We build field robots to order, each for a single customer, and several space research groups now ask us for a lunar regolith excavation rover.
They will run it on Earth, in air, in test beds of abrasive lunar soil simulant, with a rig overhead that takes off part of its weight.

1. Four rovers a year.
2. It digs loose and ice-bound soil, carries 100 kg of it, and empties itself, with nobody near, into a sunken bin whose mouth is 500 mm square and stands 200 mm above the ground.
3. It cuts 50 mm deep in one pass, with 600 N at the cutting edge in short bites.
4. It must dig at one sixth of its weight, so neither weight nor wheel grip can be relied on to hold it against the cut.
5. The rig has four straps with 20 mm shackle pins. Each pulls up with as much as 625 N.
6. It travels at 0.5 m/s on four wheels, moves lengthways and sideways, turns on the spot, and climbs 15 degrees fully laden under full Earth weight.
7. It passes over a rock 400 mm high and 500 mm wide.
8. On rough ground it may come to stand laden on two diagonal wheels, under full Earth weight. Nothing may stay bent.
9. Empty mass is 180 kg at most. Parked, it fits in 1,650 x 1,650 x 1,100 mm high.
10. It works for 1.5 hours on a charge, at 48 V to suit our chargers. Batteries are changed without taking the load space off.
11. One emergency stop on the body kills all drives. Without power, the rover stays where it stands.
12. The operator works by radio and must see the way ahead at both ends, and the cut.
13. Fine dust must stay out of every moving joint, and one failed drive must be replaceable without scrapping its neighbours.

# The design

**What the loads come to**

I set a mass target of 140 kg. My tally of the pieces is about 161 kg, an estimate until one is weighed, so I calculate with the heavier figure. With 100 kg in the hopper and 4 kg in each digging drum the rover is 269 kg, or 2,640 N.

- Four wheels down: 660 N each.
- Two diagonal wheels: 1,320 N each. If they also scrub sideways I add half of that, 660 N.
- At lunar weight the empty rover presses on the ground with only 161 x 1.62 = 261 N.

**Digging without weight**

A loader bucket or one drum pushes the rover with the full 600 N of the cut, against a grip of perhaps 130 N. It would drag itself along. So two bucket drums work on opposite sides, and their horizontal forces meet in the chassis. They cancel only while both cut equally hard. The upward parts do not cancel: a blade entering a 50 mm cut lifts with up to 600 x 0.8 = 480 N, more than the 261 N of lunar weight.

Each drum has three slices, each with two scoops. The slices are turned 60 degrees from one another, so six blades bite in turn. The blades are 68 mm wide on a 56 mm pitch and cut past the dividers and both ends. The cutting radius is 124 mm, so 600 N needs 74 N m; the drum drive gives 93 N m rated and 191 N m peak. The blades are 450 HB wear steel on four M4 screws, because they are what wears. The flange of the drum's drive cup turns beside them at a radius of 95 mm, and would rub on uncut soil from 124 - 95 = 29 mm down. The two blades next to it are therefore 80 mm wide, and cut 2 mm past its rim.

**An arm that clears the hopper rim**

The shoulder sits 390 mm out and 367 mm up, 532 mm from the drum. To empty, the drum must stand over the hopper, 131 mm from the middle and 831 mm up. A straight arm would cross the hopper wall at 528 mm, below its 585 mm rim. The arm is therefore cranked by 45 degrees, and a rubber bumper meets the rim on an overrun. With both arms folded in, the blades pass 13 mm apart.

For a 50 mm cut the hips lower the body by as much, so the drum's bottom stays 364 mm below the shoulder. With 600 N there the shoulder sees 600 x 0.364 = 218 N m, within its rated 236. Where a blade enters the soil, 50 mm higher, the force passes 648 mm from the shoulder: 600 x 0.648 = 389 N m, which only the 484 N m peak covers.

**Legs that lift, and empty the load**

A fixed chassis high enough for the rock would raise rim and shoulders by about 190 mm and lengthen both arms. Instead each wheel hangs on a 200 mm thigh that swings 60 degrees either side of level. The body travels 2 x 200 x sin 60 = 346 mm, and its belly reaches 520 mm.

The same travel helps to unload. Tipping the hopper about one end would take roughly 981 N x 0.4 m = 390 N m and another large drive. A gate in the floor needs far less: 200 N of soil at 80 mm is 16 N m, against a 25 N m worm actuator that locks itself. The hips raise each end in turn by 20 degrees, and a 150 N vibrator shakes each half of the floor.

**A knee without a motor**

The wheel can stand 240 mm outboard of the knee, so a driven knee would have to hold 1,320 x 0.24 = 317 N m, above the large drive's rating. It would also add 2.8 kg of gear and motor to each leg. A levelling rod, 105 mm below hip and knee, keeps the knuckle upright without power. The price is force in the rod. At the ends of travel its lever shrinks to 52.5 mm, and with scrub it carries (317 + 299) / 0.0525 = 11.7 kN.

Without scrub, the hip then carries only the vertical load. Less 138 N for what hangs beyond the knee, that is 1,182 x 0.2 = 236 N m with the thigh level, exactly the rating. Scrub raises it to 270 N m, within peak.

**Steering and wheels**

The steering axis is upright, with 126 degrees of travel, enough to set the wheels lengthways, sideways or for a turn on the spot. Dragging a locked wheel round at 150 mm takes 660 x 0.5 x 0.15 = 50 N m of the rated 93.

The offset wheel also tilts its yoke with about 400 N m on two scrubbing wheels. I keep that out of the gear. The yoke hangs on a crossed roller ring good for 29.5 kN x 42.5 mm = 1,250 N m, and the gear turns it by eight pins in bushes.

Each wheel is 450 mm across, with 24 folded treads riveted up from sheet. On 15 degrees, with a fifth of the weight as rolling drag, a wheel needs 67 N m.

**One drive, two sizes**

Six large drives move hips and shoulders; ten small ones move steering, wheels and drums. All have a frameless motor and a 160:1 strain-wave gear. Rotor shaft, encoder tube, board and cover are common to both sizes, so spares are few. Hip, shoulder, wheel and drum outputs are sealed by a labyrinth, a felt and a PTFE lip on a hardened sleeve. The steering has a skirt, a slinger and a felt ahead of its sealed ring. Brakes hold every drive: 2.5 N m x 160 = 400 N m at the joint.

**Making four a year**

No moulds or dies pay at this number, so the shapes suit laser, press brake, mill and lathe. Bent sheet is 5052-H32, which folds without cracking: hopper, chassis walls, arms, drums and wheels. Flat link plates are cut by laser and then milled all round: from 7075-T6 for knuckle, thigh and hip mounts, from 6061-T6 for the rest. Hubs and stubs are turned from 7075-T6. The chassis is a welded octagon of 6 mm channels, 140 mm deep, and its holes for legs and arms are finished after welding. Stop box and corner seals are printed in nylon.

**Power and cables**

Two 44.4 V, 10 Ah packs hold 888 Wh; 1.5 hours at an average of 482 W takes 723. They sit on a tray that drops out of the belly after six screws. One cable runs to each drive with supply, data and the stop line, and ends in an M12 plug. The stop button has two contacts: one feeds brakes and gate drivers, the other the main contactor's coil. Stereo cameras look out at both ends, and a wide-angle camera watches each drum.

**Order of building**

Weld the chassis, then bolt on legs and arms from inside while it is open. The gate goes in from above, the belly plate and its two trays from below. The riveted hopper closes the top, then come lifting lugs and wheels. A drive opens from its cover, and its hub draws out at the front.

**Check against the brief**

1. Four a year: met, with jigs for welding and drilling but no moulds or dies.
2. 100 kg: met; the hopper holds about 88 litres level, so soil of 1.2 kg per litre is enough. Ice-bound soil: not shown; whether 600 N at the edge breaks it is to be tested. Bin: met for height, with about 250 mm under the tilted belly, and for width, through a chute of 170 x 384 mm. Whether all the soil slides out at 20 degrees is to be tested.
3. Depth: met in one pass. Beside the blades' path nothing reaches more than 65 mm down from the drum's axis, and a 50 mm cut leaves 124 - 50 = 74 mm. Force: met for short bites only, because of the shoulder.
4. Digging at one sixth weight: missed at the full 600 N, whose upward part can lift the rover. Lighter cuts are to be tested, above all unequal ones. At that weight the computer must limit each drum to 14 N m, which is 14 / 0.124 = 113 N at the edge. Above 261 x 0.5 / (0.89 + 0.5 x 0.45) = 117 N, one drum that bites alone would drag the rover along: 27 degrees before its lowest point, a blade pushes with 0.89 of its force and lifts with 0.45; will the buyer accept 600 N at full weight only?
5. Straps: missed for clearance, met for pins and load. The eyes are 24 mm; 625 N at 48 mm from the wall puts 652 N on two M6 screws. Clearance is too small: as an arm folds in, the cover of its drum's drive passes 12 mm from a strap's centre line, and the screws at the drum's other end pass another at 10 mm. A strap that leans by 1.5 degrees is caught and could tip the rover, so the lugs' eyes must move out along the wall, as far as a test with straps shows. The model doesn't yet have this change, which holds up its release, and so does the buyer's answer on the 600 N.
6. Speed: met, 0.59 m/s at 25 rpm. Directions: met. Slope: met for torque; grip is to be tested.
7. Rock: met, 520 mm under the belly and 500 under the hip mounts, with over 600 mm between the legs.
8. Two wheels: met by estimate for the leg's plates only. Small areas of knuckle, thigh and hip mounts reach 275 MPa, though no whole section does, and in 6061-T6 they would yield. The wheel's screw heads then pass the knuckle with only about 1.5 mm to spare, to be measured on a loaded leg. This is the leg's limit on Earth. The plates of all three are therefore 7075-T6, as the hubs are: it yields at about 500 MPa, 500 / 275 = 1.8 times as high, but costs more. Before release I must work out the welds of chassis and thigh beam, which heat softens, and compare the rating of the wheel gear's bearing with its 660 x 0.225 + 1,320 x 0.032 = 191 N m of tilt.
9. Mass: met by estimate, 161 kg, though 21 kg over my own target. Size: met, 1,482 x 1,480 x 956 mm.
10. Running time: met only if the average stays below 888 / 1.5 = 592 W; my 482 W is assumed, and is to be measured over a working cycle. Battery change: met. Chargers: to be tested, since the packs are 44.4 V nominal and full at 50.4 V, and a 48 V charger must stop there. Beyond it cells can burn, so a converter that ends at 50.4 V must come with each rover and go between charger and charge socket. It isn't among the model's parts yet, and is to be tried with the buyer's chargers before the first charge.
11. Stop and hold: to be tested. Without a brake the drums might coast, and blades that turn on after a stop can cut someone, so both drums have the other drives' brake, 0.2 kg each.
12. Sight: met by layout for the way ahead. The cut: not shown, since the blades enter on the far side of the drum from its camera; the view has to be drawn from the model, and the camera moved if the drum hides the cut. Radio range is to be tested.
13. Dust: missed at the levelling rods' eight bushes and the gate's one, which have no seals and must get them; elsewhere to be tested. Single drives: met, as each is screwed in and has its own plug.

One more limit: a side load of about 1,000 N on a drum brings a spot beside the arm's stay to yield, by estimate. Laden, the wheels can push with about 2,640 x 0.5 = 1,320 N, so the arm's sides must become thicker there before release.

design.py (build123d, millimetres) builds the pieces and their assembly, and ends with product, the parts list, where each made piece names the folder of its shop programs. Its other words: bodies: what moves as one, the first standing still; joins: how the copies of a body hold; joints: a tree, each at 0 in the pose drawn; loops: pins that close a linkage; couples: gears, screws, belts and cables; rolls: how it runs on the floor; cables: drawn only; order: each copy with the way it comes from, and how far; show: about six seconds of the product at work; along: threaded on before the wire is fixed; digs: goes into the ground; carries: the load of its use; yearly: how many are made in a year; spec: the ratings, loads, sizes and flows of such a product; drives: what moves each axis; tools: tool points with their payload; tolerances: datums, sizes and fits that matter, by piece. Part 1 of 5:

FILE: design.py
"""Lunar regolith excavation rover: a hopper on four steered wheel legs, with two bucket drums on cranked arms."""

import math
from collections import defaultdict
from dataclasses import dataclass, replace

from build123d import *


def sin(angle):
    return math.sin(math.radians(angle))


def cos(angle):
    return math.cos(math.radians(angle))


def tan(angle):
    return math.tan(math.radians(angle))


# ---------------------------------------------------------------- sizes

PITCH = {3: 0.5, 4: 0.7, 5: 0.8, 6: 1, 8: 1.25}
CLEAR = {3: 3.4, 4: 4.5, 5: 5.5, 6: 6.6, 8: 9}
RIVET_HOLE = 4.2
LEAD_IN = 0.4
SLIP, WELDMENT_SLIP = 0.04, 0.2  # off the diameter of pilots and bonded seats, and of a pilot in a weldment
TIGHT, SEAT_TIGHT = 0.01, 0.02  # bearing journals k5, and their seats in aluminium N7
FLOAT = 0.02  # a bearing ring that slides: journal g6, seat G7
PRESS = 0.03  # on the seats of encoder tubes and of the drum stub's wear sleeve
HUB_PRESS = 0.09  # in the cold, a hub shrinks more than its steel wear sleeve
DOWEL_TIGHT, DOWEL_SLIP = ({d: d + step for d in (5, 6, 8, 16)} for step in (-0.02, 0.02))  # reamed for ISO 2338 pins
PLASTIC_TIGHT = 0.08  # seals and bushes are sold about 0.2 over their seats
BEARINGS = {"6805": (25, 28.8, 37, 7), "6804": (20, 23.8, 32, 7), "1205": (25, 33, 52, 15)}  # bore, inner ring, outside, width


@dataclass(frozen=True)
class Drive:
    """One size of joint drive. z runs back from the face of its hub."""

    name: str
    frame: str  # the size whose motor and housing it takes
    gear: int
    hub_d: float
    hub_t: float
    link_pcd: float
    land_d: float
    out_d: float
    out_bore: float
    out_pcd: float
    out_screw: int
    out_count: int
    barrel_d: float
    barrel_len: float
    flange_d: float
    flange_t: float
    case_pcd: float
    case_screw: int
    case_count: int
    pilot_d: float
    plate_d: float
    stator_d: float
    rotor_d: float
    body_d: float
    nose_d: float
    mount_t: float

    @property
    def face(self):
        return self.hub_t + 13

    @property
    def barrel(self):
        return self.face + 1

    @property
    def front(self):
        return self.barrel + self.barrel_len

    @property
    def rear(self):
        return self.front + self.flange_t


# Strain-wave gear units of sizes 32 and 25 in catalogue cases, their flanges tapped and wave generators bored to order, and frameless motors
LARGE = Drive("Large", "Large", gear=32, hub_d=110, hub_t=4, link_pcd=74, land_d=88, out_d=80, out_bore=26, out_pcd=52, out_screw=8, out_count=8,
              barrel_d=113, barrel_len=32, flange_d=138, flange_t=12, case_pcd=125, case_screw=6, case_count=12, pilot_d=90,
              plate_d=97, stator_d=94, rotor_d=57, body_d=106, nose_d=156, mount_t=12)
SMALL = Drive("Small", "Small", gear=25, hub_d=102, hub_t=8, link_pcd=90, land_d=66, out_d=60, out_bore=20, out_pcd=42, out_screw=8, out_count=8,
              barrel_d=86, barrel_len=25, flange_d=107, flange_t=10, case_pcd=96, case_screw=5, case_count=8, pilot_d=67,
              plate_d=72, stator_d=68, rotor_d=39, body_d=78, nose_d=108, mount_t=10)
STEERING = replace(SMALL, name="Steering", hub_t=12, out_pcd=40, nose_d=124)
SLEW_BORE, SLEW_RACE, SLEW_D, SLEW_T, SLEW_SHOULDERS, SLEW_PCDS, SLEW_SCREWS, SLEW_SINK = 55, 85, 120, 15, (79, 93), (65, 105), 8, 5.4  # crossed roller ring RU85
SLEW_TO = STEERING.face - 0.5
SLEW_FROM, SKIRT_FROM, SLINGER_T, YOKE_SPIGOT, CASE_SINK = SLEW_TO - SLEW_T, 2, 2, 50, (10, 6)
DOG_D, DOG_LEN, DOG_BUSH, DOG_PLAY = 8, 20, (10, 10), 0.12
RATIO, LINK_SCREWS, HUB_GRIP, SPIGOT_D, SPIGOT_LEN, HUB_DOWELS = 160, 12, 8, 64, 3, (1, 7)
NOSE_SEAT, SLEEVE_T, SLEEVE_LEN = 9, 1, 10.5  # the seals run on a hardened sleeve
SEAL_RISE, FELT_AT, FELT_T, FELT_SQUEEZE, LIP_T = 12, 4, 3, 0.8, 7  # felt and lip seal behind the labyrinth

# What both sizes share; z runs back from the rear face of the gear's flange
WAVE_FROM, WAVE_TO, WAVE_BORE, FLAT_DEPTH, PILOT_LEN = -9, 4.5, 20, 1, 5
FRONT_BEARING, PLATE_RIM, REAR_BEARING, END_WALL = 7, 9, 43, 52
STATOR_FROM, STATOR_TO, STACK_FROM, STACK_TO = 15, 39, 20, 33
SPRING_ROOM = 0.7  # behind the floating rear bearing
CLIP_BORE, CLIP_GROOVE, CLIP_T, CLIP_GAP, CLIP_PLAY, CLIP_LIP, SUPPORT_T = 34.8, 38.2, 0.75, 5, 0.05, 1, 2  # the front bearing is shut in on both rings, and takes the gear's thrust either way
WAVE_HUB_TO, CLIP_AT = FRONT_BEARING - SUPPORT_T, FRONT_BEARING + BEARINGS["6805"][3]
ROTOR_FROM, ROTOR_TO, ROTOR_BORE, SHAFT_BORE = 18, 35, 30, 13
BRAKE_D, BRAKE_T, BRAKE_PCD, BRAKE_BORE = 54, 14, 47, 18
RING_FROM, RING_T, RING_BORE = 66.5, 2.5, 16
POST_PCD, POST_LEN, BOARD_D, BOARD_T = 62, 20, 70, 1.6
SHAFT_END, BOARD_AT = RING_FROM + RING_T, END_WALL + POST_LEN
LEAD_R, LEAD_SLOT_R, LEAD_SLOT, PHASE_PITCH, PHASE_HOLE = 30.5, 28.5, (16, 8, 9.5), 3.5, 2  # the motor's MR30 plug, 11.5 x 5, passes the slot
SUPPLY_PEGS, SUPPLY_PLUG = [(13, 3.35), (13, -1.35)], (27, 1)  # Molex Micro-Fit, 2 x 4
TUBE_D, TUBE_BORE, TUBE_FROM, TUBE_TO, TUBE_SEAT = 10, 4, -52, 69.5, 9.5
GUIDE_BORE, GUIDE_D, GUIDE_LEN, MAGNET_D, MAGNET_T = 8, 10, 6, 6, 2.5  # the tube's tip runs in a bush, and holds the output's magnet on the axis
SHAFT_BORE_TO, MAGNET_POCKET = SHAFT_END - GUIDE_LEN - 0.55, MAGNET_D + 0.05
MOUNT_FACE, MOUNT_BORE, COVER_PCD, COVER_SCREWS = 50, 76, 96, 6
COVER_AT, COVER_END, COVER_D, COVER_BORE, COVER_FLANGE, COVER_T, COVER_EDGE = 60, 90, 78, 73, 106, 4, 1.5
SOCKET_AT, SOCKET_LEN, SOCKET_DEPTH, PLUG_LEN = 77, 8, 8, 24
SEAT_R, SEAT_W, SEAT_BLEND = 45, 20, 6  # a boss on the cover, whose flat takes the socket's face seal
LARGE_FLANGE, CAGE_GAP, CAGE_T, CAGE_PCD, CAGE_BARS = 8, 15, 10, 144, 6
LARGE_WAIST = (100, 12, 46)  # diameter, from, to
NOSE_POCKETS, HOUSING_POCKETS, CUP_POCKETS, STUB_POCKETS = (130, 24, 14, 20), (91, 18, 10, 13), (66, 12, 10, 15), (62, 6, 14, 7)  # circle, count, diameter, depth; they save weight

# Links: two side plates with a drive between them
LINK_IN, PLATE_T = 100, 5
LINK_OUT = LINK_IN + PLATE_T
BAR = 12
CUP_D, CUP_LEN, CUP_BORE = 88, 18, 32
PIVOT_BORE, PIVOT_BALL, PIVOT_D, PIVOT_INNER_W, PIVOT_OUTER_W = 20, 29, 35, 16, 12  # spherical plain bearing GE20 to ISO 12240-1
PIVOT_INSET = (PIVOT_INNER_W - PIVOT_OUTER_W) / 2
STUB_D, STUB_T, STUB_PCD, STUB_SCREWS, STUB_PILOT, LONG_NECK, SHORT_NECK = 80, 9, 52, 6, 24, 9, 1
STUB_NECK_D, STUB_BORE = 31, 17
JOURNAL_BORE, JOURNAL_ROOT = 12, 5  # a stub's bore narrows this far short of its journal
MOUNT_T, MOUNT_R = LARGE.mount_t, 80
DRIVE_MOUNT_W = LARGE.front - MOUNT_T - LINK_IN
IDLER_MOUNT_W = LINK_IN - CUP_LEN - SHORT_NECK - STUB_T - MOUNT_T

# Wheels
WHEEL_R, TREAD_R, GROUSERS, CLEAT_T = 225, 190, 24, 2
DISC_T, RIM_T, SPACER_D, SPACER_LEN = 4, 2, 10, 65
BRACKETS, BRACKET_T, BRACKET_W, SPACER_R, RIM_RIVET_R, BRACKET_PITCH = 8, 4, 40, 182, 208, 11
CLEAT_TAB, TAB_HALF, ANGLE_LEG, ANGLE_RIVET, RIM_SEAM = 23, 19, 20, 12, 0.6
HUB_PLATE_D, HUB_PLATE_T, HUB_PLATE_PCD = 134, 10, 116
HUB_PLATE_RECESS = (76, 7)  # in its back
JACK_PCD, JACK_HOLES, JACK_START = 96, 4, 75  # M4 threads, to push the plate off the disc

# Legs, on the diagonals; each lies along its own x, and w is across it
LEGS = [("far right", 45, 1, 3), ("far left", 135, -1, 8), ("near left", 225, 1, 3), ("near right", 315, -1, -6)]  # name, bearing, hand, wheel's turn
HIP_R, THIGH_LEN, THIGH_ANGLE, HIP_RANGE = 480, 200, 37, (-23, 97)
HIP_LOBE, KNEE_LOBE, BOSS_LOBE, BOSS_AT = 83, 46, 33, (-28, -104)
BOSS_D, BOSS_LEN, BOSS_PCD, BOSS_SCREWS = 56, 17, 42, 6
TOP_TILT = math.degrees(math.asin((HIP_LOBE - KNEE_LOBE) / THIGH_LEN))
BEAM, BEAM_WALL, BEAM_R, BEAM_AT, BEAM_END_T = 50, 4, 4, (120, 54), 12  # a welded box that carries the thigh's twist
BEAM_SCREWS = [(132, 71), (107, 71), (137, 37), (116, 4)]  # along the top edge, and above the hip
THIGH_COVER_T, THIGH_COVER_FROM, THIGH_COVER_DROP = 2, 45, 22
THIGH_COVER_ROWS = [(0, 13, 5, 38), (0, -13, 3, 76), (90, -13, 5, 21), (90, 13, 2, 76)]  # face of the beam, off its middle, count, pitch
KNUCKLE_T, KNUCKLE_LOBE = 10, 42
KNUCKLE_IN = LINK_IN - CUP_LEN - LONG_NECK - STUB_T - KNUCKLE_T
ROD_DROP, ROD_T, ROD_EYE, ROD_WAIST, PIN_D, PIN_BODY, PIN_LOBE = 105, 10, 15, 18, 16, 22, 18  # the levelling rod
BUSH_D, BUSH_LEN, ROD_PLAY, PIN_SPACER = 18, 12, 0.2, (20, 1.8)
STEER_OUT, STEER_SEAT, STEER_ANGLE, STEER_RANGE = 90, 52, 45, (-18, 108)
STEER_T, STEER_SCREWS, STEER_DOWEL = 15, [-44, -23, 23], 9  # three M8 and a dowel in each edge of the steering plate pass the wheel's moment to knee and rod
CARRIER_T, CARRIER_SCREW_W, AXLE_DROP, WHEEL_OUT = 10, 42, 65, 148  # the yoke behind the wheel
SMALL_MOUNT, STEER_MOUNT = SMALL.rear + MOUNT_FACE, STEERING.rear + MOUNT_FACE
HIP_Z = WHEEL_R + AXLE_DROP + STEER_MOUNT + STEER_SEAT - THIGH_LEN * sin(THIGH_ANGLE)

# Arms, across the body
ARMS = [("near", 270), ("far", 90)]  # the far arm is the near one's twin
SHOULDER_R, SHOULDER_Z, ARM_ANGLE, ARM_RANGE, ARM_LOBE = 390, 367, -48, (-146, 52), 80  # at -146 both drums turn over the hopper, 13 apart
KINK_U, KINK_V, KINK_ANGLE = 252, 35, 45
CHANNEL_T, CHANNEL_R, CHANNEL_FROM, CHANNEL_LEG, RELIEF_R, FLARE_TO = 3, 4, 96, 36, 18, 130
FLARE_ANGLE, FLARE_RISE, SIDE_R, SIDE_FROM, SIDE_TOP, SIDE_DEPTH, SIDE_TAB = 8, 17, 8, 8, -4, 82, 48
ARM_BARS, ARM_BOLTS = [(160, -30)], [(160, 21), (208, 21)]
STAY, STAY_AT, STAY_SCREW = (12, 30), (108, 12), 9  # ties the channel's legs where a side load passes into the shoulder
BOX_T, BOX_FROM, BOX_TO, BOX_DEPTH, BOX_ROWS, BOX_BOLTS = 2, 29, 125, 82, (18, 60), (35, 68, 101)  # shuts the crank from below into a box that carries the arm's twist
ARM_WINDOW = [(19, 134), (52, 134), (36, 203), (19, 203)]  # centres of its corners, across and along
BUMPER, BUMPER_AT, BUMPER_SCREW, BACKING_T = (120, 26, 6), 227, 29, 3  # rubber on a backing strip, with the screw heads sunk in it
CHEEK_T, CHEEK_R, DRUM_U, DRUM_V = 8, 60, 496, 192
CHEEK_IN = LINK_OUT + FLARE_RISE

# Drums
SLICES, SLICE_W, SLICE_STEP, DRUM_TURN = 3, 54, 60, 172
SCOOP_T, LIP_R, LIP_LEN, SCOOP_R, SCOOP_ANGLE = 2, 115, 26, 101, 178
LIP_BAR_T, LIP_BAR_BEVEL, WELD_CHAMFER, SCOOP_FLAT = 6, 4, 1.5, 2  # the blade sits on a bar that is welded to both side plates and to the scoop
BAFFLE_FLAT, BAFFLE_R, BAFFLE_ANGLE, DIVIDER_BORE = 2.5, 76, 48, 160  # the way in only widens, from the mouth past the baffle to the drive's cup
DIVIDER_T, DRUM_END_T = 2, 5
BLADE_W, BLADE_LEN, BLADE_T, BLADE_OUT, BLADE_TEETH, BLADE_BEVEL, BLADE_LAND = 68, 35, 4, 10, 7, 30, 0.3  # serrated blades that cut past dividers and ends
DRUM_CUP_D, DRUM_CUP_BODY, DRUM_CUP_BORE, DRUM_CUP_PCD, DRUM_CUP_FLOOR, DRUM_CUP_T, DRUM_CUP_RIM = 190, 114, 110, 150, 6, 7, 12
GUARD_D, GUARD_T, GUARD_LAP, GUARD_GAP, V_RING_D, V_RING_LEN = 116, 4, 2.5, 0.5, 129, 8  # the guard ends inside the cup, behind a V-ring
IDLER_D, IDLER_T, IDLER_GAP, IDLER_PCD, IDLER_LAND, IDLER_FLOAT = 116, 7, 10, 100, 30, 1
IDLER_NOSE, IDLER_BOSS, IDLER_CAP_T = 58, 68, 2  # the housing's nose carries the seal, and floats in a wider hole of the cheek
DRUM_FROM = 10 - CHEEK_IN
DRUM_TO = DRUM_FROM + 2 * DRUM_END_T + SLICES * SLICE_W + (SLICES - 1) * DIVIDER_T
DRUM_HUB_W = CHEEK_IN - GUARD_T - SMALL_MOUNT

# Chassis: a welded octagon of channels under the hopper
SIDE_A, CORNER_A, CHASSIS_BOTTOM, CHASSIS_TOP = 300, 335, 236, 376
WALL_T, WALL_R, WALL_LEG, WALL_SCREW_IN, BELLY_T = 6, 8, 25, 24, 3
CHASSIS_MID, CHASSIS_H = (CHASSIS_BOTTOM + CHASSIS_TOP) / 2, CHASSIS_TOP - CHASSIS_BOTTOM
HIP_FOOT, SHOULDER_FOOT, FOOT_DOWEL = [258, 306, 354], [275, 315, 354], 334
FOOT_FLOAT = 7.5  # a shoulder is dowelled by its drive mount alone; these holes let its idler mount lie 0.75 either way, where the cage puts it
SOCKET_W = LARGE.rear + SOCKET_AT - LINK_IN
GLANDS = {"shoulder": (SOCKET_W, 284), "hopper": (-120, 325), "camera": (143, 316)}
WALL_SOCKETS = {"drum": (120, 325), "steer+": (120, 270), "wheel+": (145, 270), "steer-": (-120, 270), "wheel-": (-145, 270)}
CAMERA, CAMERA_Z, CAMERA_SCREW = (124, 30, 26), 300, 45  # a stereo camera at each end
DIG_CAMERA, DIG_CAMERA_OUT, DIG_CAMERA_SCREW = (32, 34, 44), 8, 8  # under the lug to the right of each arm
LENS_D, LENS_LEN, LENS_AT, LENS_DIP = 26, 22, (-20, 36), 30
PANEL_UNIT, PANEL_AT, PANEL_SCREW, PANEL_HOLE = (52, 44, 32), (-105, 300), 19, 22.4  # main switch at one end, charge socket at the other
CLINCH = {5: (6.4, 8.7)}  # hole and body

# Two bulkheads wall a chute through the chassis, and a gate under the hopper's floor empties the load down it
CHUTE_X, CHUTE_Y, CHUTE_END_T, CHUTE_SCREWS = 85, 192, 8, (256, 318)
BULKHEAD_T, BULKHEAD_R, BULKHEAD_LEG, BULKHEAD_TONGUE, BULKHEAD_SCREW_X, BULKHEAD_SCREW_Y = 3, 4, 19, (251, 290, 324), 102, 185
GATE_AT, GATE_RANGE, GATE_SLOT, GATE_LAP = (-66, 350.5), (0, 90), (-44, 72, 180), 8  # the slot: from and to along x, half its length
GATE_HALF, GATE_T, GATE_FROM, GATE_TO, GATE_BAR, GATE_BAR_TOP, GATE_SCREWS, GATE_PITCH = 190.5, 4, -10, 145, (25, 32), 19, 8, 44
GATE_SHAFT_LEN, GATE_PIN_IN, ACTUATOR, ACTUATOR_PILOT, ACTUATOR_SCREWS = 25, 13, (130, 50, 46), 24, (60, 34)

# The batteries drop out of the left bay on a tray, and the power board out of the right
BAY, BAY_X, TRAY = (144, 254), (BULKHEAD_SCREW_X + SIDE_A - WALL_SCREW_IN) / 2, (190, 290)
TRAY_Z = CHASSIS_BOTTOM - BELLY_T
POWER_BOARD, POWER_POSTS, POWER_POST_LEN, PLUG_PITCH, PLUG_ROW = (138, 248), [(88, 234), (88, 78)], 10, 26, 58
PLUG_PEG = (2.33, 10.87)  # Molex Mega-Fit, 2 x 3, with the latch toward the board's edge
DRIVE_PLUGS = {limb: [(PLUG_ROW * row, PLUG_PITCH * k * side) for row, k in slots] for limbs, slots in (  # by the bearing of the limb
    ((45, 315), [(1, 4), (1, 3), (1, 2)]), ((135, 225), [(-1, 4), (-1, 3), (-1, 2)]), ((90, 270), [(-1, 1), (1, 1)]), (("gate",), [(-1, 0)])) for limb, side in zip(limbs, (1, -1))}
BOARD_PLUGS = {"battery": (12, -108), "contactor": (-12, -108), "plus": (-12, -40), "minus": (12, -40), "converter": (-14, -62), "stop": (12, -62), "coil": (14, -18),
               "resistor": (0, 40), "thermostat": (14, 20), "left vibrator": (58, -6), "right vibrator": (58, 6), "computer": (0, 112)}
PACK_Y, PACK_PLUG, PACK_PLUG_AT = 29, (22, 11, 26), (-19, 18)  # XT90 plugs, low in a well that is open to the tray, so that they are the first to come out
POLE_D, POLE_LEN, POLE_PITCH, EDGE_GUARD, GUARD_OVERHANG = 4.5, 10, 11, (134, 16, 6), 3
UNITS = {  # size, screw pattern and places on the belly plate
    "Battery": ((70, 190, 88), (44, 160), [(-BAY_X + 35.5, PACK_Y), (-BAY_X - 35.5, PACK_Y)]),
    "Computer": ((100, 70, 45), (80, 28), [(164, 166)]),
    "Inertial unit": ((40, 40, 20), (28, 0), [(-150, 170)]),
    "Converter": ((60, 56, 22), (48, 0), [(30, 231)]),
    "Contactor": ((60, 50, 55), (46, 0), [(170, -165)]),
    "Main fuse": ((80, 50, 30), (66, 0), [(-165, -180)]),
    "Braking resistor": ((150, 50, 20), (134, 0), [(0, -232)]),
}

# Hopper
SHEET_T, SHEET_R, RIM_Z = 2, 2, 585
FLOOR_Z = CHASSIS_TOP + SHEET_T
HOPPER_H, HOPPER_MID = RIM_Z - FLOOR_Z, (RIM_Z + FLOOR_Z) / 2
WALL_X, WALL_Y, WING_Y = 240, 300, 225
ENDS = {1: (335, 415), -1: (345, 455)}  # foot and lip of the right and the left end
SEAM_RIVETS = [43 * k for k in range(-2, 3)]
STRIP_LEG, TAB_LEG, END_LEG, END_FLANGE_FROM = 28, 24, 18, 48
FLOOR_FLANGE_X, FLOOR_LEG, FLOOR_RIVET_Z, FLOOR_RIVET_PITCH, FLOOR_ROW = 205, 40, 394, 30, 18  # the flat floor under the load
VIBRATOR, VIBRATOR_SCREWS, RAIL, RAIL_RIVETS = (50, 100, 36), (24, 76), (40, 300, 4), (62, 100, 138)  # one under each half of the floor shakes the load to the gate
RIM_PAD, RIM_PAD_WALL, RIM_PAD_X = (20, 8), 1, 50
FLOOR_TAB_AT = [(260, -27, 1), (339, -27, -1), (358, 0, 1)]  # out along each diagonal, across it, and the way that the eye faces
LUG_X, LUG_BOLT, LUG_T, LUG_BLOCK = 172, 20, 6, (60, 25, 35)
STRAP_T, STRAP_SCREWS = 10, [(16, -46), (36, -46)]  # leads a lug's pull down into the chassis
RADIO, RADIO_AT, RADIO_SCREW = (66, 40, 24), (-379, 590), (20, -14)
ANTENNA_RISE, ANTENNA_LEN = 56, 190
STOP_BOX, STOP_WALL, STOP_AT, STOP_OUT, STOP_SCREW = (50, 48, 66), 4, (92, -44), 42, (13, -12)
CLIPS, THIN_CLIP, HARNESS_CLIP = [(-166, 466), (34, 460), (120, 481)], 5, 7
SENSOR_AT, PROBE_D, PROBE_LEN = (-66, -34), 16, 10  # the fill sensor's probe passes through the wall


# ---------------------------------------------------------------- features

FLIP, UPRIGHT = Rot(180, 0, 0), Rot(90, 0, 0)
UP, DOWN = (Align.CENTER, Align.CENTER, Align.MIN), (Align.CENTER, Align.CENTER, Align.MAX)
SIDES = (-1, 1)


def across(side):
    """Turns z to point across a link, toward that side."""
    return Rot(-90 * side, 0, 0)


def ring(pcd, count, z=0, start=0, turn=Location()):
    """Places on a bolt circle. The z of a place points out of its hole."""
    return [Rot(0, 0, start + 360 * k / count) * Pos(pcd / 2, 0, z) * turn for k in range(count)]


def on(frame, places):
    return [frame * place for place in places]


def within(frame, places):
    return on(frame.inverse(), places)


def drill(places, d, depth):
    with Locations(*places):
        Cylinder(d / 2, depth, align=DOWN, mode=Mode.SUBTRACT)


def tap_blind(places, m, depth):
    drill(places, m, depth)
    drill(places, m - PITCH[m], depth + 2 * PITCH[m])


def ream_blind(places, d, depth):
    drill(places, d, depth)
    with Locations(*[place * Pos(0, 0, -depth) for place in places]):
        Cone(0, d / 2, 0.3 * d, align=DOWN, mode=Mode.SUBTRACT)


def pockets(pattern, z, start=0, but_each=0):
    """A ring of flat blind holes; each so many, one is left out for a screw."""
    pcd, count, d, depth = pattern
    drill([place for k, place in enumerate(ring(pcd, count, z, start, Location() if z else FLIP)) if not but_each or k % but_each], d, depth)


def countersink(places, m, depth):
    with Locations(*places):
        CounterSinkHole(CLEAR[m] / 2, 1.12 * m, depth, counter_sink_angle=90)


def polygon(*corners):
    return Face(Wire.make_polygon([Vector(*c) for c in corners]))


def section(*corners, edge=LEAD_IN):
    """Half section of a round piece from (diameter, z) or (diameter, z, chamfer). Square outer corners get a lead-in."""
    points = [Vector(c[0] / 2, 0, c[1]) for c in corners]
    turning = sum(a.cross(b).Y for a, b in zip(points, points[1:] + points[:1]))
    outline = []
    for k, point in enumerate(points):
        before, after = (point - points[k - 1]).normalized(), (points[(k + 1) % len(points)] - point).normalized()
        size = corners[k][2] if len(corners[k]) > 2 else edge
        outer = before.cross(after).Y * turning > 0 and abs(before.dot(after)) < 1e-6 and point.X > 0
        outline += [point - before * size, point + after * size] if outer and size else [point]
    return Face(Wire.make_polygon(outline))


def belt(*circles):
    """An outline drawn anticlockwise round circles (x, y, radius); a negative radius is a hollow, 0 a corner."""
    runs = []
    for (x0, y0, r0), (x1, y1, r1) in zip(circles, circles[1:] + circles[:1]):
        heading = math.degrees(math.atan2(y1 - y0, x1 - x0) - math.asin((r1 - r0) / math.hypot(x1 - x0, y1 - y0)))
        right = Vector(sin(heading), -cos(heading))
        runs.append((Vector(x0, y0) + right * r0, Vector(x1, y1) + right * r1))
    edges = []
    for k, (start, end) in enumerate(runs):
        before, arrives = runs[k - 1]
        if circles[k][2]:
            edges.append(Edge.make_tangent_arc(arrives, (arrives - before).normalized(), start))
        edges.append(Edge.make_line(start, end))
    return Face(Wire(edges))


def disc(d, x=0, y=0):
    return Face(Wire.make_circle(d / 2, Plane((x, y, 0))))


def plate(outline, t, plane=Plane.XY, mode=Mode.ADD):
    extrude(plane * outline, t, dir=plane.z_dir, mode=mode)


@dataclass(frozen=True)
class Fold:
    """A bend in sheet that lies on a plane. It runs from start to end, the flange lies to its left, and a positive angle folds up."""

    base: Plane
    start: tuple
    end: tuple
    angle: float
    radius: float
    t: float

    @property
    def length(self):
        return math.dist(self.start, self.end)

    @property
    def root(self):
        (x0, y0), (x1, y1) = self.start, self.end
        return self.base.location * Pos(x0, y0) * Rot(0, 0, math.degrees(math.atan2(y1 - y0, x1 - x0)))

    @property
    def lift(self):
        return self.t + self.radius if self.angle > 0 else -self.radius

    @property
    def place(self):
        return self.root * Pos(0, 0, self.lift) * Rot(self.angle, 0, 0) * Pos(0, 0, -self.lift)

    @property
    def plane(self):
        return Plane(self.place)


def flange(fold, leg=0, outline=None):
    """Adds the bend, and behind it a straight leg or a flange of that outline."""
    cut = polygon((0, 0, 0), (fold.length, 0, 0), (fold.length, 0, fold.t), (0, 0, fold.t))
    axis = Axis((0, 0, fold.lift), (math.copysign(1, fold.angle), 0, 0))
    revolve(fold.root * cut, axis.located(fold.root), abs(fold.angle))
    if leg or outline:
        plate(outline or polygon((0, 0), (fold.length, 0), (fold.length, leg), (0, leg)), fold.t, fold.plane)


# ---------------------------------------------------------------- joint drives


def link_holes(size, z=0, turn=Location()):
    return ring(size.link_pcd, LINK_SCREWS, z, turn=turn)


def dowelled(places):
    """The bolt circle of a large hub as its screws and its two dowels."""
    return [place for k, place in enumerate(places) if k not in HUB_DOWELS], [places[k] for k in HUB_DOWELS]


def nose_holes(size, d):
    return ring(d, 3, size.barrel + NOSE_SEAT / 2, turn=Rot(0, 90, 0))


def out_holes(size, z):
    return ring(size.out_pcd, size.out_count, z, turn=FLIP)


def case_holes(size, z):
    return ring(size.case_pcd, size.case_count, z, 180 / size.case_count, FLIP)


def cover_holes(z):
    return ring(COVER_PCD, COVER_SCREWS, z, 30)


def cage_holes(z):
    return ring(CAGE_PCD, CAGE_BARS, z, 30)


def post_holes(z):
    return ring(POST_PCD, 3, z, 60)


def slew_holes(outer, z):
    return ring(SLEW_PCDS[outer], SLEW_SCREWS, z, 0 if outer else 180 / SLEW_SCREWS, FLIP)


def brake_holes(z):
    return ring(BRAKE_PCD, 3, z)


SOCKET = Pos(SEAT_R, 0, SOCKET_AT) * Rot(0, 90, 0)


def hub(size):
    """Closed at its face, so that no dust follows the encoder tube. The small one centres its link by a spigot, the large one by dowels."""
    tube_from, step_d, land = size.rear + TUBE_FROM, size.land_d + SEAL_RISE, size.land_d - 2 * SLEEVE_T + HUB_PRESS
    spigot = SPIGOT_LEN * (size is SMALL)
    front = [(0, -spigot), (SPIGOT_D - SLIP, -spigot, 0.8), (SPIGOT_D - SLIP, 0)] if spigot else [(0, 0)]
    with BuildPart() as part:
        revolve(section(*front, (size.hub_d, 0), (size.hub_d, size.hub_t), (step_d, size.hub_t), (step_d, size.hub_t + 2),
                        (land, size.hub_t + 2), (land, size.face), (size.out_bore - SLIP, size.face),
                        (size.out_bore - SLIP, size.face + 3), (TUBE_SEAT, size.face + 3), (TUBE_SEAT, tube_from), (0, tube_from)), Axis.Z)
        drill(out_holes(size, -spigot), CLEAR[size.out_screw], size.face + spigot)
        drill(out_holes(size, -spigot), 14, size.face + spigot - HUB_GRIP)
        if spigot:
            drill(link_holes(size, turn=FLIP), 5, size.hub_t)
        else:
            screws, dowels = dowelled(link_holes(size, turn=FLIP))
            tap_blind(screws, 5, 12.5)
            drill(dowels, DOWEL_TIGHT[6], 10)
    return part.part


def make_large_hub():
    return hub(LARGE)


def make_small_hub():
    return hub(SMALL)


def make_steering_hub():
    """Hangs on the slewing ring's inner race, and stays clear of the gear's flange. Its rim carries a slinger below the felt."""
    size, tube_from, rim, slinger = STEERING, STEERING.rear + TUBE_FROM, SLEW_FROM - 0.5, SLEW_FROM - FELT_T - 0.5
    with BuildPart() as part:
        revolve(section((0, -SPIGOT_LEN), (YOKE_SPIGOT - SLIP, -SPIGOT_LEN, 0.8), (YOKE_SPIGOT - SLIP, 0), (size.hub_d, 0), (size.hub_d, slinger - SLINGER_T), (SLEW_D - 1, slinger - SLINGER_T),
                        (SLEW_D - 1, slinger), (size.hub_d, slinger), (size.hub_d, rim), (SLEW_SHOULDERS[0], rim), (SLEW_SHOULDERS[0], SLEW_FROM, 0.2), (SLEW_BORE - FLOAT, SLEW_FROM),
                        (SLEW_BORE - FLOAT, SLEW_TO), (TUBE_SEAT, SLEW_TO), (TUBE_SEAT, tube_from), (0, tube_from)), Axis.Z)
        drill(link_holes(size, turn=FLIP), 5, rim)
        countersink(slew_holes(False, 0), 5, SLEW_FROM)
        ream_blind([place * FLIP for place in out_holes(size, SLEW_TO)], DOG_BUSH[0], DOG_BUSH[1] + 2)
    return part.part


def seal_bore(size):
    """From the gear's face forwards: bore for lip seal and felt, labyrinth."""
    seal_d, lip = size.land_d + SEAL_RISE, size.hub_t + 2.5
    return [(size.barrel_d, size.barrel), (seal_d, size.barrel), (seal_d, size.hub_t + FELT_AT), (size.land_d + 1, size.hub_t + FELT_AT),
            (size.land_d + 1, lip), (seal_d + 1, lip), (seal_d + 1, size.hub_t + 0.5)]


def nose(size, skirt_bore, *outside):
    """Slides onto the gear's barrel, and is held there by three set screws."""
    seat, end = size.barrel + NOSE_SEAT, size.front - size.mount_t - 0.5
    with BuildPart() as part:
        revolve(section((skirt_bore, end), (skirt_bore, seat), (size.barrel_d, seat), *seal_bore(size), *outside, (outside[-1][0], end)), Axis.Z)
        drill(nose_holes(size, size.nose_d), 5, (size.nose_d - size.barrel_d) / 2 + 1)
        if size is LARGE:
            pockets(NOSE_POCKETS, seat, but_each=8)
    return part.part


def make_large_nose():
    body_d = LARGE.nose_d - 6
    return nose(LARGE, body_d - 4, (body_d, LARGE.hub_t + 0.5, 2), (body_d, 18), (LARGE.nose_d, 18), (LARGE.nose_d, 27), (body_d, 27))


NECK_D = 90


def make_small_nose():
    return nose(SMALL, SMALL.nose_d - 3, (NECK_D, SMALL.hub_t + 0.5), (NECK_D, 13), (SMALL.nose_d, SMALL.barrel))


def make_steering_nose():
    """Centres on the gear's barrel under the screws of its case, and carries the slewing ring. Its skirt hangs over felt and slinger."""
    size, waist, relief = STEERING, SLEW_PCDS[1] + 9, SLEW_TO + CASE_SINK[1]
    with BuildPart() as part:
        revolve(section((size.barrel_d, size.front), (size.barrel_d, relief), (SLEW_SHOULDERS[1], relief), (SLEW_SHOULDERS[1], SLEW_TO), (SLEW_D + FLOAT, SLEW_TO), (SLEW_D + FLOAT, SKIRT_FROM),
                        (size.nose_d, SKIRT_FROM), (size.nose_d, SLEW_TO + 1), (waist, SLEW_TO + 6), (waist, SLEW_TO + 14), (size.flange_d, SLEW_TO + 18), (size.flange_d, size.front)), Axis.Z)
        drill(case_holes(size, SLEW_TO), CLEAR[size.case_screw], size.front - SLEW_TO)
        drill(case_holes(size, SLEW_TO), *CASE_SINK)
        tap_blind(slew_holes(True, SLEW_TO), 5, 12)
    return part.part


def slewing_ring(outer):
    """Its seals are left out, and the rollers are a ridge on the inner race"""
    middle, seat, race = SLEW_FROM + SLEW_T / 2, (SLEW_BORE, SLEW_D)[outer], SLEW_RACE - 4 + 0.1 * outer
    with BuildPart() as part:
        revolve(section((seat, SLEW_FROM), (race, SLEW_FROM), (race, middle - 4), (race + 8, middle, 0), (race, middle + 4), (race, SLEW_TO), (seat, SLEW_TO)), Axis.Z)
        drill(slew_holes(outer, SLEW_FROM), CLEAR[5] if outer else 5, SLEW_T)
        if outer:
            drill(slew_holes(outer, SLEW_FROM), 9.5, SLEW_SINK)
    return part.part


def felt(size):
    with BuildPart() as part:
        Cylinder((size.land_d + SEAL_RISE) / 2, FELT_T, align=UP)
        Hole(size.land_d / 2 - FELT_SQUEEZE)
    return part.part


def make_large_felt():
    return felt(LARGE)


def make_small_felt():
    return felt(SMALL)


def make_steering_felt():
    return sleeve(STEERING.hub_d - 2 * FELT_SQUEEZE, SLEW_D, 0, FELT_T, edge=0)


def lip_seal(bore):
    """The lip presses on the wear sleeve, and is drawn as it lies when fitted"""
    outside = bore + SEAL_RISE + PLASTIC_TIGHT
    with BuildPart() as part:
        revolve(section((bore + 3, 0), (outside, 0), (outside, LIP_T), (outside - 3, LIP_T), (outside - 3, 1.5), (bore + 5, 1.5), (bore + 2, LIP_T - 2), (bore, LIP_T - 2), (bore, 3), edge=0), Axis.Z)
    return part.part


def gear_case(size):
    """Circular spline, with the outer race of the crossed roller bearing."""
    bore, race = size.out_d + 0.2, size.face + 9
    with BuildPart() as part:
        revolve(section((bore, size.barrel), (size.barrel_d - SLIP, size.barrel), (size.barrel_d - SLIP, size.front), (size.flange_d, size.front),
                        (size.flange_d, size.rear), (size.pilot_d - SLIP, size.rear), (size.pilot_d - SLIP, size.rear + PILOT_LEN), (bore, size.rear + PILOT_LEN),
                        (bore, size.rear + WAVE_FROM), (bore + 14, size.rear + WAVE_FROM), (bore + 14, race + 8), (bore, race + 8), (bore, race + 4), (bore + 8, race), (bore, race - 4)), Axis.Z)
        drill(case_holes(size, size.front), CLEAR[size.case_screw], size.flange_t)
    return part.part


def flexspline(size):
    """Cup and output flange, with the inner race."""
    race, lip = size.face + 9, size.rear + WAVE_TO
    with BuildPart() as part:
        revolve(section((size.out_bore, size.face), (size.out_d, size.face), (size.out_d, race - 4), (size.out_d + 8, race), (size.out_d, race + 4),
                        (size.out_d, lip, 0), (size.out_d - 2, lip, 0), (size.out_d - 2, size.face + 16), (size.out_bore, size.face + 16)), Axis.Z)
        drill(out_holes(size, size.face), DOWEL_TIGHT[DOG_D] if size is STEERING else size.out_screw, 16)
    return part.part


def d_bore(d, z, length):
    """A bore with a flat that drives."""
    plate(disc(d) - polygon((d / 2 - FLAT_DEPTH + 0.02, -d), (d, -d), (d, d), (d / 2 - FLAT_DEPTH + 0.02, d)), length, Plane.XY.offset(z), Mode.SUBTRACT)


def wave_generator(size):
    with BuildPart() as part:
        revolve(section((0, WAVE_FROM), (size.out_d - 2.2, WAVE_FROM), (size.out_d - 2.2, WAVE_TO - 2), (30, WAVE_TO - 2), (30, WAVE_HUB_TO), (0, WAVE_HUB_TO)), Axis.Z)
        d_bore(WAVE_BORE, WAVE_FROM, WAVE_HUB_TO - WAVE_FROM)
    return part.part


def bearing_seat(number):
    _, _, outside, width = BEARINGS[number]
    return outside, outside - SEAT_TIGHT, width


def bearing_plate(size):
    """The bearing lies between a shoulder and a retaining ring; the boss tapers to clear the winding."""
    outside, seat, _ = bearing_seat("6805")
    recess, groove = PILOT_LEN + 0.2, CLIP_AT + CLIP_T + CLIP_PLAY
    back = groove + CLIP_LIP
    with BuildPart() as part:
        revolve(section((size.pilot_d, 0), (size.plate_d - SLIP, 0), (size.plate_d - SLIP, PLATE_RIM), (outside + 8, PLATE_RIM), (outside + 8, back, 2.5), (seat, back, 0.3),
                        (seat, groove, 0), (CLIP_GROOVE, groove), (CLIP_GROOVE, CLIP_AT), (seat, CLIP_AT, 0),
                        (seat, FRONT_BEARING), (outside - 4, FRONT_BEARING), (outside - 4, recess), (size.pilot_d, recess)), Axis.Z)
    return part.part


def make_large_bearing_plate():
    return bearing_plate(LARGE)


def make_small_bearing_plate():
    return bearing_plate(SMALL)


def housing_inside(size):
    """From the end wall forwards: seats of rear bearing, stator and bearing plate."""
    _, _, outside, width = BEARINGS["6804"]
    seat, floor = outside + FLOAT, REAR_BEARING + width + SPRING_ROOM
    return [(outside - 6, END_WALL, 0.2), (outside - 6, floor, 0.2), (seat, floor), (seat, REAR_BEARING), (size.stator_d - 3, REAR_BEARING),
            (size.stator_d - 3, STACK_TO), (size.stator_d, STACK_TO), (size.stator_d, PLATE_RIM), (size.plate_d, PLATE_RIM), (size.plate_d, 0)]


def end_wall_holes():
    drill(brake_holes(END_WALL), 3, END_WALL - REAR_BEARING)
    tap_blind(post_holes(END_WALL), 3, 6)
    with BuildSketch(Plane.XY.offset(END_WALL), mode=Mode.PRIVATE) as slot:
        with Locations((0, LEAD_SLOT_R)):
            SlotOverall(*LEAD_SLOT[:2])
    extrude(slot.sketch, -LEAD_SLOT[2], mode=Mode.SUBTRACT)


def make_large_housing():
    d, body, (waist, start, end) = LARGE.nose_d, LARGE.body_d, LARGE_WAIST
    with BuildPart() as part:
        revolve(section(*housing_inside(LARGE), (d, 0), (d, LARGE_FLANGE), (body, LARGE_FLANGE), (body, start), (waist, start), (waist, end), (body, end),
                        (body, COVER_AT), (MOUNT_BORE, COVER_AT), (MOUNT_BORE, END_WALL)), Axis.Z)
        drill(case_holes(LARGE, 0), CLEAR[LARGE.case_screw], LARGE_FLANGE)
        tap_blind(cover_holes(COVER_AT), 5, 10)
        pockets(HOUSING_POCKETS, COVER_AT, 30, but_each=3)
        end_wall_holes()
    return part.part


def make_cage_ring():
    with BuildPart() as part:
        Cylinder(LARGE.nose_d / 2, CAGE_T, align=UP)
        Hole(LARGE.body_d / 2 + 0.5)
        drill(case_holes(LARGE, 0), LARGE.case_screw, CAGE_T)
        drill(cage_holes(CAGE_T), 5, CAGE_T)
    return part.part


def make_small_housing():
    d, body, front_t, rear_t = SMALL.flange_d, SMALL.body_d, 10, 8
    with BuildPart() as part:
        revolve(section(*housing_inside(SMALL), (d, 0), (d, front_t), (body, front_t), (body, MOUNT_FACE - rear_t), (d, MOUNT_FACE - rear_t), (d, MOUNT_FACE),
                        (MOUNT_BORE - SLIP, MOUNT_FACE), (MOUNT_BORE - SLIP, END_WALL)), Axis.Z)
        drill(case_holes(SMALL, 0), SMALL.case_screw, front_t)
        drill(cover_holes(MOUNT_FACE), 5, rear_t)
        end_wall_holes()
    return part.part


SHAFT_FLATS = [(WAVE_BORE, WAVE_FROM, WAVE_HUB_TO + 0.5), (BRAKE_BORE, END_WALL - 1, RING_FROM)]


def make_rotor_shaft():
    front, rear = BEARINGS["6805"], BEARINGS["6804"]
    steps = [(WAVE_BORE - SLIP, FRONT_BEARING + 0.2), (front[0] + TIGHT, CLIP_AT), (28, 16), (33, ROTOR_FROM), (ROTOR_BORE - SLIP, ROTOR_TO + 1), (23, REAR_BEARING),
             (rear[0] + TIGHT, END_WALL - 1), (BRAKE_BORE - SLIP, RING_FROM), (RING_BORE - SLIP, SHAFT_END)]
    starts = [WAVE_FROM] + [to for _, to in steps]
    with BuildPart() as part:
        revolve(section((GUIDE_D, SHAFT_END), (GUIDE_D, SHAFT_END - GUIDE_LEN, 0), (SHAFT_BORE, SHAFT_BORE_TO), (SHAFT_BORE, WAVE_FROM),
                        *[(d, z) for (d, to), start in zip(steps, starts) for z in (start, to)], edge=0.3), Axis.Z)
        for d, start, end in SHAFT_FLATS:
            with Locations((d / 2 - FLAT_DEPTH, 0, start)):
                Box(d, d, end - start, align=(Align.MIN, Align.CENTER, Align.MIN), mode=Mode.SUBTRACT)
    return part.part


def make_encoder_tube():
    end, seat, journal = TUBE_TO - TUBE_FROM, TUBE_SEAT + PRESS, GUIDE_BORE - SLIP
    with BuildPart() as part:
        revolve(section((TUBE_BORE, 0, 0), (seat, 0), (seat, 20), (TUBE_D, 22), (TUBE_D, end - 12), (journal, end - 12), (journal, end),
                        (MAGNET_POCKET, end, 0), (MAGNET_POCKET, end - MAGNET_T), (TUBE_BORE, end - MAGNET_T, 0), edge=0.3), Axis.Z)
    return part.part


def stator(size):
    stack, bore, winding = size.stator_d - SLIP, size.rotor_d + 1, size.stator_d - 4
    with BuildPart() as part:
        revolve(section((bore + 2, STATOR_FROM, 2), (winding, STATOR_FROM, 2), (winding, STACK_FROM), (stack, STACK_FROM), (stack, STACK_TO), (winding, STACK_TO),
                        (winding, STATOR_TO, 1), (bore + 2, STATOR_TO, 2), (bore + 2, STACK_TO), (bore, STACK_TO, 0), (bore, STACK_FROM, 0), (bore + 2, STACK_FROM)), Axis.Z)
    return part.part


def sleeve(bore, outside, start, end, edge=0.3):
    with BuildPart() as part:
        revolve(section((bore, start), (outside, start), (outside, end), (bore, end), edge=edge), Axis.Z)
    return part.part

def make_brake_body():
    slot = END_WALL + 4
    with BuildPart() as part:
        revolve(section((27, END_WALL), (BRAKE_D, END_WALL), (BRAKE_D, END_WALL + BRAKE_T), (27, END_WALL + BRAKE_T), (27, slot + 2.2), (41, slot + 2.2), (41, slot - 0.2), (27, slot - 0.2), edge=0), Axis.Z)
        drill(brake_holes(END_WALL + BRAKE_T), CLEAR[3], BRAKE_T)
        drill(brake_holes(END_WALL + BRAKE_T), 6, 4)
    return part.part


def make_brake_disc():
    slot = END_WALL + 4
    with BuildPart() as part:
        revolve(section((0, END_WALL), (26, END_WALL), (26, slot), (40, slot), (40, slot + 2), (26, slot + 2), (26, slot + 6), (0, slot + 6), edge=0), Axis.Z)
        d_bore(BRAKE_BORE, END_WALL, BRAKE_T)
    return part.part


def make_driver_board():
    with BuildPart() as part:
        Cylinder(BOARD_D / 2, BOARD_T, align=UP)
        drill(post_holes(BOARD_T), 3.2, BOARD_T)
        drill([Pos(*at, BOARD_T) for at in SUPPLY_PEGS], 3, BOARD_T)
        drill([Pos(PHASE_PITCH * k, LEAD_R, BOARD_T) for k in (-1, 0, 1)], PHASE_HOLE, BOARD_T)
    return part.part


def cap_outline():
    blend = SEAT_R - 2.5, SEAT_W / 2 + SEAT_BLEND
    return belt((0, 0, COVER_D / 2), (blend[0], -blend[1], -SEAT_BLEND), (SEAT_R, -SEAT_W / 2, 0), (SEAT_R, SEAT_W / 2, 0), (*blend, -SEAT_BLEND))


def cover_shell(cap):
    """Flange and spigot, under a hollow cap of that outline."""
    spigot, roof, brim = COVER_AT - 2, COVER_END - 2, COVER_AT + COVER_T
    with BuildPart() as part:
        revolve(section((COVER_BORE, brim, 0), (COVER_BORE, spigot), (MOUNT_BORE - SLIP, spigot), (MOUNT_BORE - SLIP, COVER_AT), (COVER_FLANGE, COVER_AT), (COVER_FLANGE, brim)), Axis.Z)
        plate(cap, COVER_END - brim, Plane.XY.offset(brim))
        chamfer(part.edges().group_by(Axis.Z)[-1], COVER_EDGE)
        drill([Pos(0, 0, roof)], COVER_BORE, roof - brim)
    return part.part


def make_drive_cover():
    shell = cover_shell(cap_outline())
    with BuildPart() as part:
        add(shell)
        drill(cover_holes(COVER_AT + COVER_T), CLEAR[5], COVER_T)
        drill([SOCKET], 12, SOCKET_DEPTH + 2)  # M12 x 1.5 for an IEC 61076 panel socket
    return part.part


def make_panel_socket():
    with BuildPart() as part:
        with BuildSketch():
            RegularPolygon(7.5, 6, major_radius=False)
        extrude(amount=3)
        Cylinder(6, SOCKET_DEPTH, align=DOWN)
        Cylinder(6, SOCKET_LEN, align=UP)
    return part.part


def make_drive_plug():
    with BuildPart() as part:
        revolve(section((12, 3.5), (16, 3.5), (16, 14), (14, 14), (14, PLUG_LEN), (9, SOCKET_LEN + PLUG_LEN), (0, SOCKET_LEN + PLUG_LEN), (0, SOCKET_LEN), (12, SOCKET_LEN)), Axis.Z)
    return part.part


# ---------------------------------------------------------------- pivots, mounts and bars


def stub_holes(z, turn=Location()):
    return ring(STUB_PCD, STUB_SCREWS, z, turn=turn)


def make_pivot_cup():
    """Open behind, where a worn bearing is pushed out; the side plate closes it."""
    seat, depth = PIVOT_D - SEAT_TIGHT, PIVOT_INSET + PIVOT_OUTER_W
    with BuildPart() as part:
        revolve(section((CUP_BORE, CUP_LEN), (CUP_D, CUP_LEN, 1), (CUP_D, 0, 1), (seat, 0), (seat, depth), (CUP_BORE, depth)), Axis.Z)
        drill(link_holes(LARGE, CUP_LEN), 5, CUP_LEN)
        pockets(CUP_POCKETS, CUP_LEN, 180 / LINK_SCREWS)
    return part.part


def stub(neck):
    """Its bearing only rocks, and slides on."""
    journal, shoulder = PIVOT_BORE - FLOAT, STUB_T + neck
    step, tip = shoulder - JOURNAL_ROOT, shoulder + PIVOT_INNER_W
    with BuildPart() as part:
        revolve(section((STUB_BORE, -3.5), (STUB_PILOT - SLIP, -3.5), (STUB_PILOT - SLIP, 0), (STUB_D, 0), (STUB_D, STUB_T, 1), (STUB_NECK_D, STUB_T), (STUB_NECK_D, shoulder),
                        (journal, shoulder), (journal, tip), (JOURNAL_BORE, tip), (JOURNAL_BORE, step), (STUB_BORE, step)), Axis.Z)
        drill(stub_holes(STUB_T), 5, STUB_T)
        pockets(STUB_POCKETS, 0, 180 / STUB_SCREWS)
    return part.part


def make_long_stub():
    return stub(LONG_NECK)


def make_short_stub():
    return stub(SHORT_NECK)


def foot_holes(reach, heights, level):
    return [Pos(-reach, z - level, MOUNT_T / 2) * Rot(0, -90, 0) for z in heights]


def mount(hip, idler):
    """The plates that carry a large drive and its idler on the chassis."""
    with BuildPart() as part:
        if hip:
            reach = HIP_R - CORNER_A
            plate(belt((-reach, 40, 0), (-reach, -86, 0), (0, -ROD_DROP, PIN_LOBE), (0, 0, MOUNT_R), (-75, 48, -8)), MOUNT_T)
            plate(belt((-112, 18, 8), (-112, -66, 8), (-78, -70, 8), (-94, 18, 8)), MOUNT_T, mode=Mode.SUBTRACT)
            drill([Pos(0, -ROD_DROP, MOUNT_T)], PIN_D if idler else CLEAR[8], MOUNT_T)
            tap_blind(foot_holes(reach, HIP_FOOT, HIP_Z), 6, 14)
        else:
            reach = SHOULDER_R - SIDE_A
            plate(belt((-reach, 5, 0), (-reach, -105, 0), (0, 0, MOUNT_R), (-85.5, 11, -6)), MOUNT_T)
            tap_blind(foot_holes(reach, SHOULDER_FOOT, SHOULDER_Z), 6, 14)
        if hip or not idler:
            ream_blind(foot_holes(reach, [FOOT_DOWEL], HIP_Z if hip else SHOULDER_Z), DOWEL_TIGHT[6], 10)
        if idler:
            Hole(STUB_PILOT / 2)
            drill(stub_holes(MOUNT_T), CLEAR[5], MOUNT_T)
            drill(ring(112, 6, MOUNT_T, 30 * hip), 30, MOUNT_T)
            if not hip:
                drill(cage_holes(MOUNT_T), CLEAR[5], MOUNT_T)
        else:
            Hole(LARGE.barrel_d / 2)
            drill(case_holes(LARGE, 0), CLEAR[LARGE.case_screw], MOUNT_T)
    return part.part


def make_hip_drive_mount():
    return mount(hip=True, idler=False)


def make_hip_idler_mount():
    return mount(hip=True, idler=True)


def make_shoulder_drive_mount():
    return mount(hip=False, idler=False)


def make_shoulder_idler_mount():
    return mount(hip=False, idler=True)


def make_cross_bar():
    with BuildPart() as part:
        Box(BAR, 2 * LINK_IN, BAR)
        tap_blind([Pos(0, side * LINK_IN, 0) * across(side) for side in SIDES], 5, 13)
    return part.part


# ---------------------------------------------------------------- legs

THIGH_TOP = Rot(0, TOP_TILT, 0)
BEAM_PLACE = THIGH_TOP * Pos(BEAM_AT[0], 0, BEAM_AT[1])
THIGH_COVER = THIGH_TOP * Pos(0, 0, BEAM_AT[1] + BEAM / 2)
THIGH_COVER_SCREWS = [BEAM_PLACE * Rot(0, turn, 0) * Pos(off, pitch * (k - (count - 1) / 2), BEAM / 2 + THIGH_COVER_T) for turn, off, count, pitch in THIGH_COVER_ROWS for k in range(count)]


def link_plate(side):
    """Where a side plate lies on its link."""
    return Pos(0, side * LINK_IN, 0) * UPRIGHT


def through_plate(side, u, v, places=(Location(),)):
    """Places on the outer face of a side plate."""
    return on(Pos(u, side * LINK_OUT, v) * across(side), places)


def thigh_screws(side):
    return {"hip": through_plate(side, 0, 0, link_holes(LARGE)), "knee": through_plate(side, THIGH_LEN, 0, link_holes(LARGE)),
            "boss": through_plate(side, *BOSS_AT, ring(BOSS_PCD, BOSS_SCREWS))}


def beam_screws(side):
    return [THIGH_TOP * through_plate(side, u, v)[0] for u, v in BEAM_SCREWS]


def hub_fixings():
    """Screws and dowels of a large hub, on the outer face of the left side plate."""
    return dowelled(on(Pos(0, -LINK_IN, 0) * across(1), link_holes(LARGE, -PLATE_T, FLIP)))


def thigh_plate(side):
    holes, (screws, dowels) = thigh_screws(side), hub_fixings()
    with BuildPart() as part:
        plate(belt((0, 0, HIP_LOBE), (*BOSS_AT, BOSS_LOBE), (66, -114, -40), (THIGH_LEN, 0, KNEE_LOBE)), PLATE_T, Plane.XY.offset(-PLATE_T * (side > 0)))
        countersink(within(link_plate(side), holes["knee"] + holes["boss"] + (screws if side < 0 else holes["hip"])), 5, PLATE_T)
        countersink(within(link_plate(side), beam_screws(side)), 6, PLATE_T)
        if side < 0:
            drill(within(link_plate(side), dowels), DOWEL_SLIP[6], PLATE_T)
    return part.part


def make_left_thigh_plate():
    return thigh_plate(-1)


def make_right_thigh_plate():
    return thigh_plate(1)


def make_thigh_beam():
    with BuildPart() as part:
        with BuildSketch(Plane.XZ):
            RectangleRounded(BEAM, BEAM, BEAM_R)
            Rectangle(BEAM - 2 * BEAM_WALL, BEAM - 2 * BEAM_WALL, mode=Mode.SUBTRACT)
        extrude(amount=LINK_IN - BEAM_END_T, both=True)
        drill(within(BEAM_PLACE, on_face(THIGH_COVER_SCREWS, THIGH_COVER_T)), 4, BEAM_WALL)
    return part.part


def make_beam_end():
    (u, v), half = BEAM_AT, BEAM / 2 - BEAM_R
    corner = lambda a, b: (u + a * half, v + b * half, BEAM_R)
    with BuildPart() as part:
        plate(belt(corner(-1, 1), corner(-1, -1), (*BEAM_SCREWS[-1], 8), corner(1, -1), corner(1, 1)), BEAM_END_T)
        drill([Pos(u - 2, v - 2, BEAM_END_T)], 26, BEAM_END_T)
        drill([Pos(*at, BEAM_END_T) for at in BEAM_SCREWS], 6, BEAM_END_T)
    return part.part


def make_thigh_cover():
    half, top = LINK_IN - 0.5, BEAM_AT[1] + BEAM / 2
    bend_at = BEAM_AT[0] + BEAM / 2 - SHEET_R
    with BuildPart() as part:
        plate(polygon((THIGH_COVER_FROM, -half), (bend_at, -half), (bend_at, half), (THIGH_COVER_FROM, half)), THIGH_COVER_T)
        flange(Fold(Plane.XY, (bend_at, half), (bend_at, -half), -90, SHEET_R, THIGH_COVER_T), top - SHEET_R - THIGH_COVER_DROP)
        drill(within(THIGH_COVER, THIGH_COVER_SCREWS), CLEAR[4], THIGH_COVER_T)
    return part.part


def make_cable_boss():
    with BuildPart() as part:
        revolve(section((28, 0), (BOSS_D, 0, 1), (BOSS_D, BOSS_LEN), (28, BOSS_LEN)), Axis.Z)
        drill(ring(BOSS_PCD, BOSS_SCREWS, BOSS_LEN), 5, BOSS_LEN)
    return part.part


def make_levelling_rod():
    near, far, hollow = 17.5, THIGH_LEN - 17.5, ROD_WAIST / 2 + 12
    with BuildPart() as part:
        plate(belt((0, 0, ROD_EYE), (near, -hollow, -12), (far, -hollow, -12), (THIGH_LEN, 0, ROD_EYE), (far, hollow, -12), (near, hollow, -12)), ROD_T)
        drill([Pos(u, 0, ROD_T) for u in (0, THIGH_LEN)], BUSH_D, ROD_T)
    return part.part


def make_rod_bush():
    outside = BUSH_D + PLASTIC_TIGHT
    with BuildPart() as part:
        revolve(section((PIN_D + 0.04, 0), (outside, 0), (outside, BUSH_LEN - 1), (24, BUSH_LEN - 1), (24, BUSH_LEN), (PIN_D + 0.04, BUSH_LEN), edge=0.2), Axis.Z)
    return part.part


HIP_PIN_FROM, ROD_SHOULDER = DRIVE_MOUNT_W + MOUNT_T, KNUCKLE_IN - BUSH_LEN - 2 * ROD_PLAY


def make_hip_pin():
    """Plain steel, with no step where the rod bends it. z is w."""
    end = IDLER_MOUNT_W + MOUNT_T
    with BuildPart() as part:
        revolve(section((0, HIP_PIN_FROM), (PIN_D - SLIP, HIP_PIN_FROM), (PIN_D - SLIP, end, 1), (0, end)), Axis.Z)
        tap_blind([Pos(0, 0, HIP_PIN_FROM) * FLIP], 8, 18)
    return part.part


def make_pin_spacer():
    d, wall = PIN_SPACER
    return sleeve(d - 2 * wall, d, HIP_PIN_FROM, ROD_SHOULDER, edge=0)


def make_knee_pin():
    """The journal carries the rod and enters the plate beside it; the body is screwed to the other plate. z is w."""
    end = KNUCKLE_IN + KNUCKLE_T
    with BuildPart() as part:
        revolve(section((0, -KNUCKLE_IN), (PIN_BODY, -KNUCKLE_IN), (PIN_BODY, ROD_SHOULDER), (PIN_D - SLIP, ROD_SHOULDER), (PIN_D - SLIP, end, 1), (0, end)), Axis.Z)
        tap_blind([Pos(0, 0, -KNUCKLE_IN) * FLIP], 8, 18)
    return part.part


STEER_PLATE_Z = STEER_T / 2 - STEER_SEAT


def through_knuckle(side, x):
    """A place on the outer face of a knuckle plate, in line with the steering plate."""
    return Pos(STEER_OUT + x, side * (KNUCKLE_IN + KNUCKLE_T), STEER_PLATE_Z) * across(side)
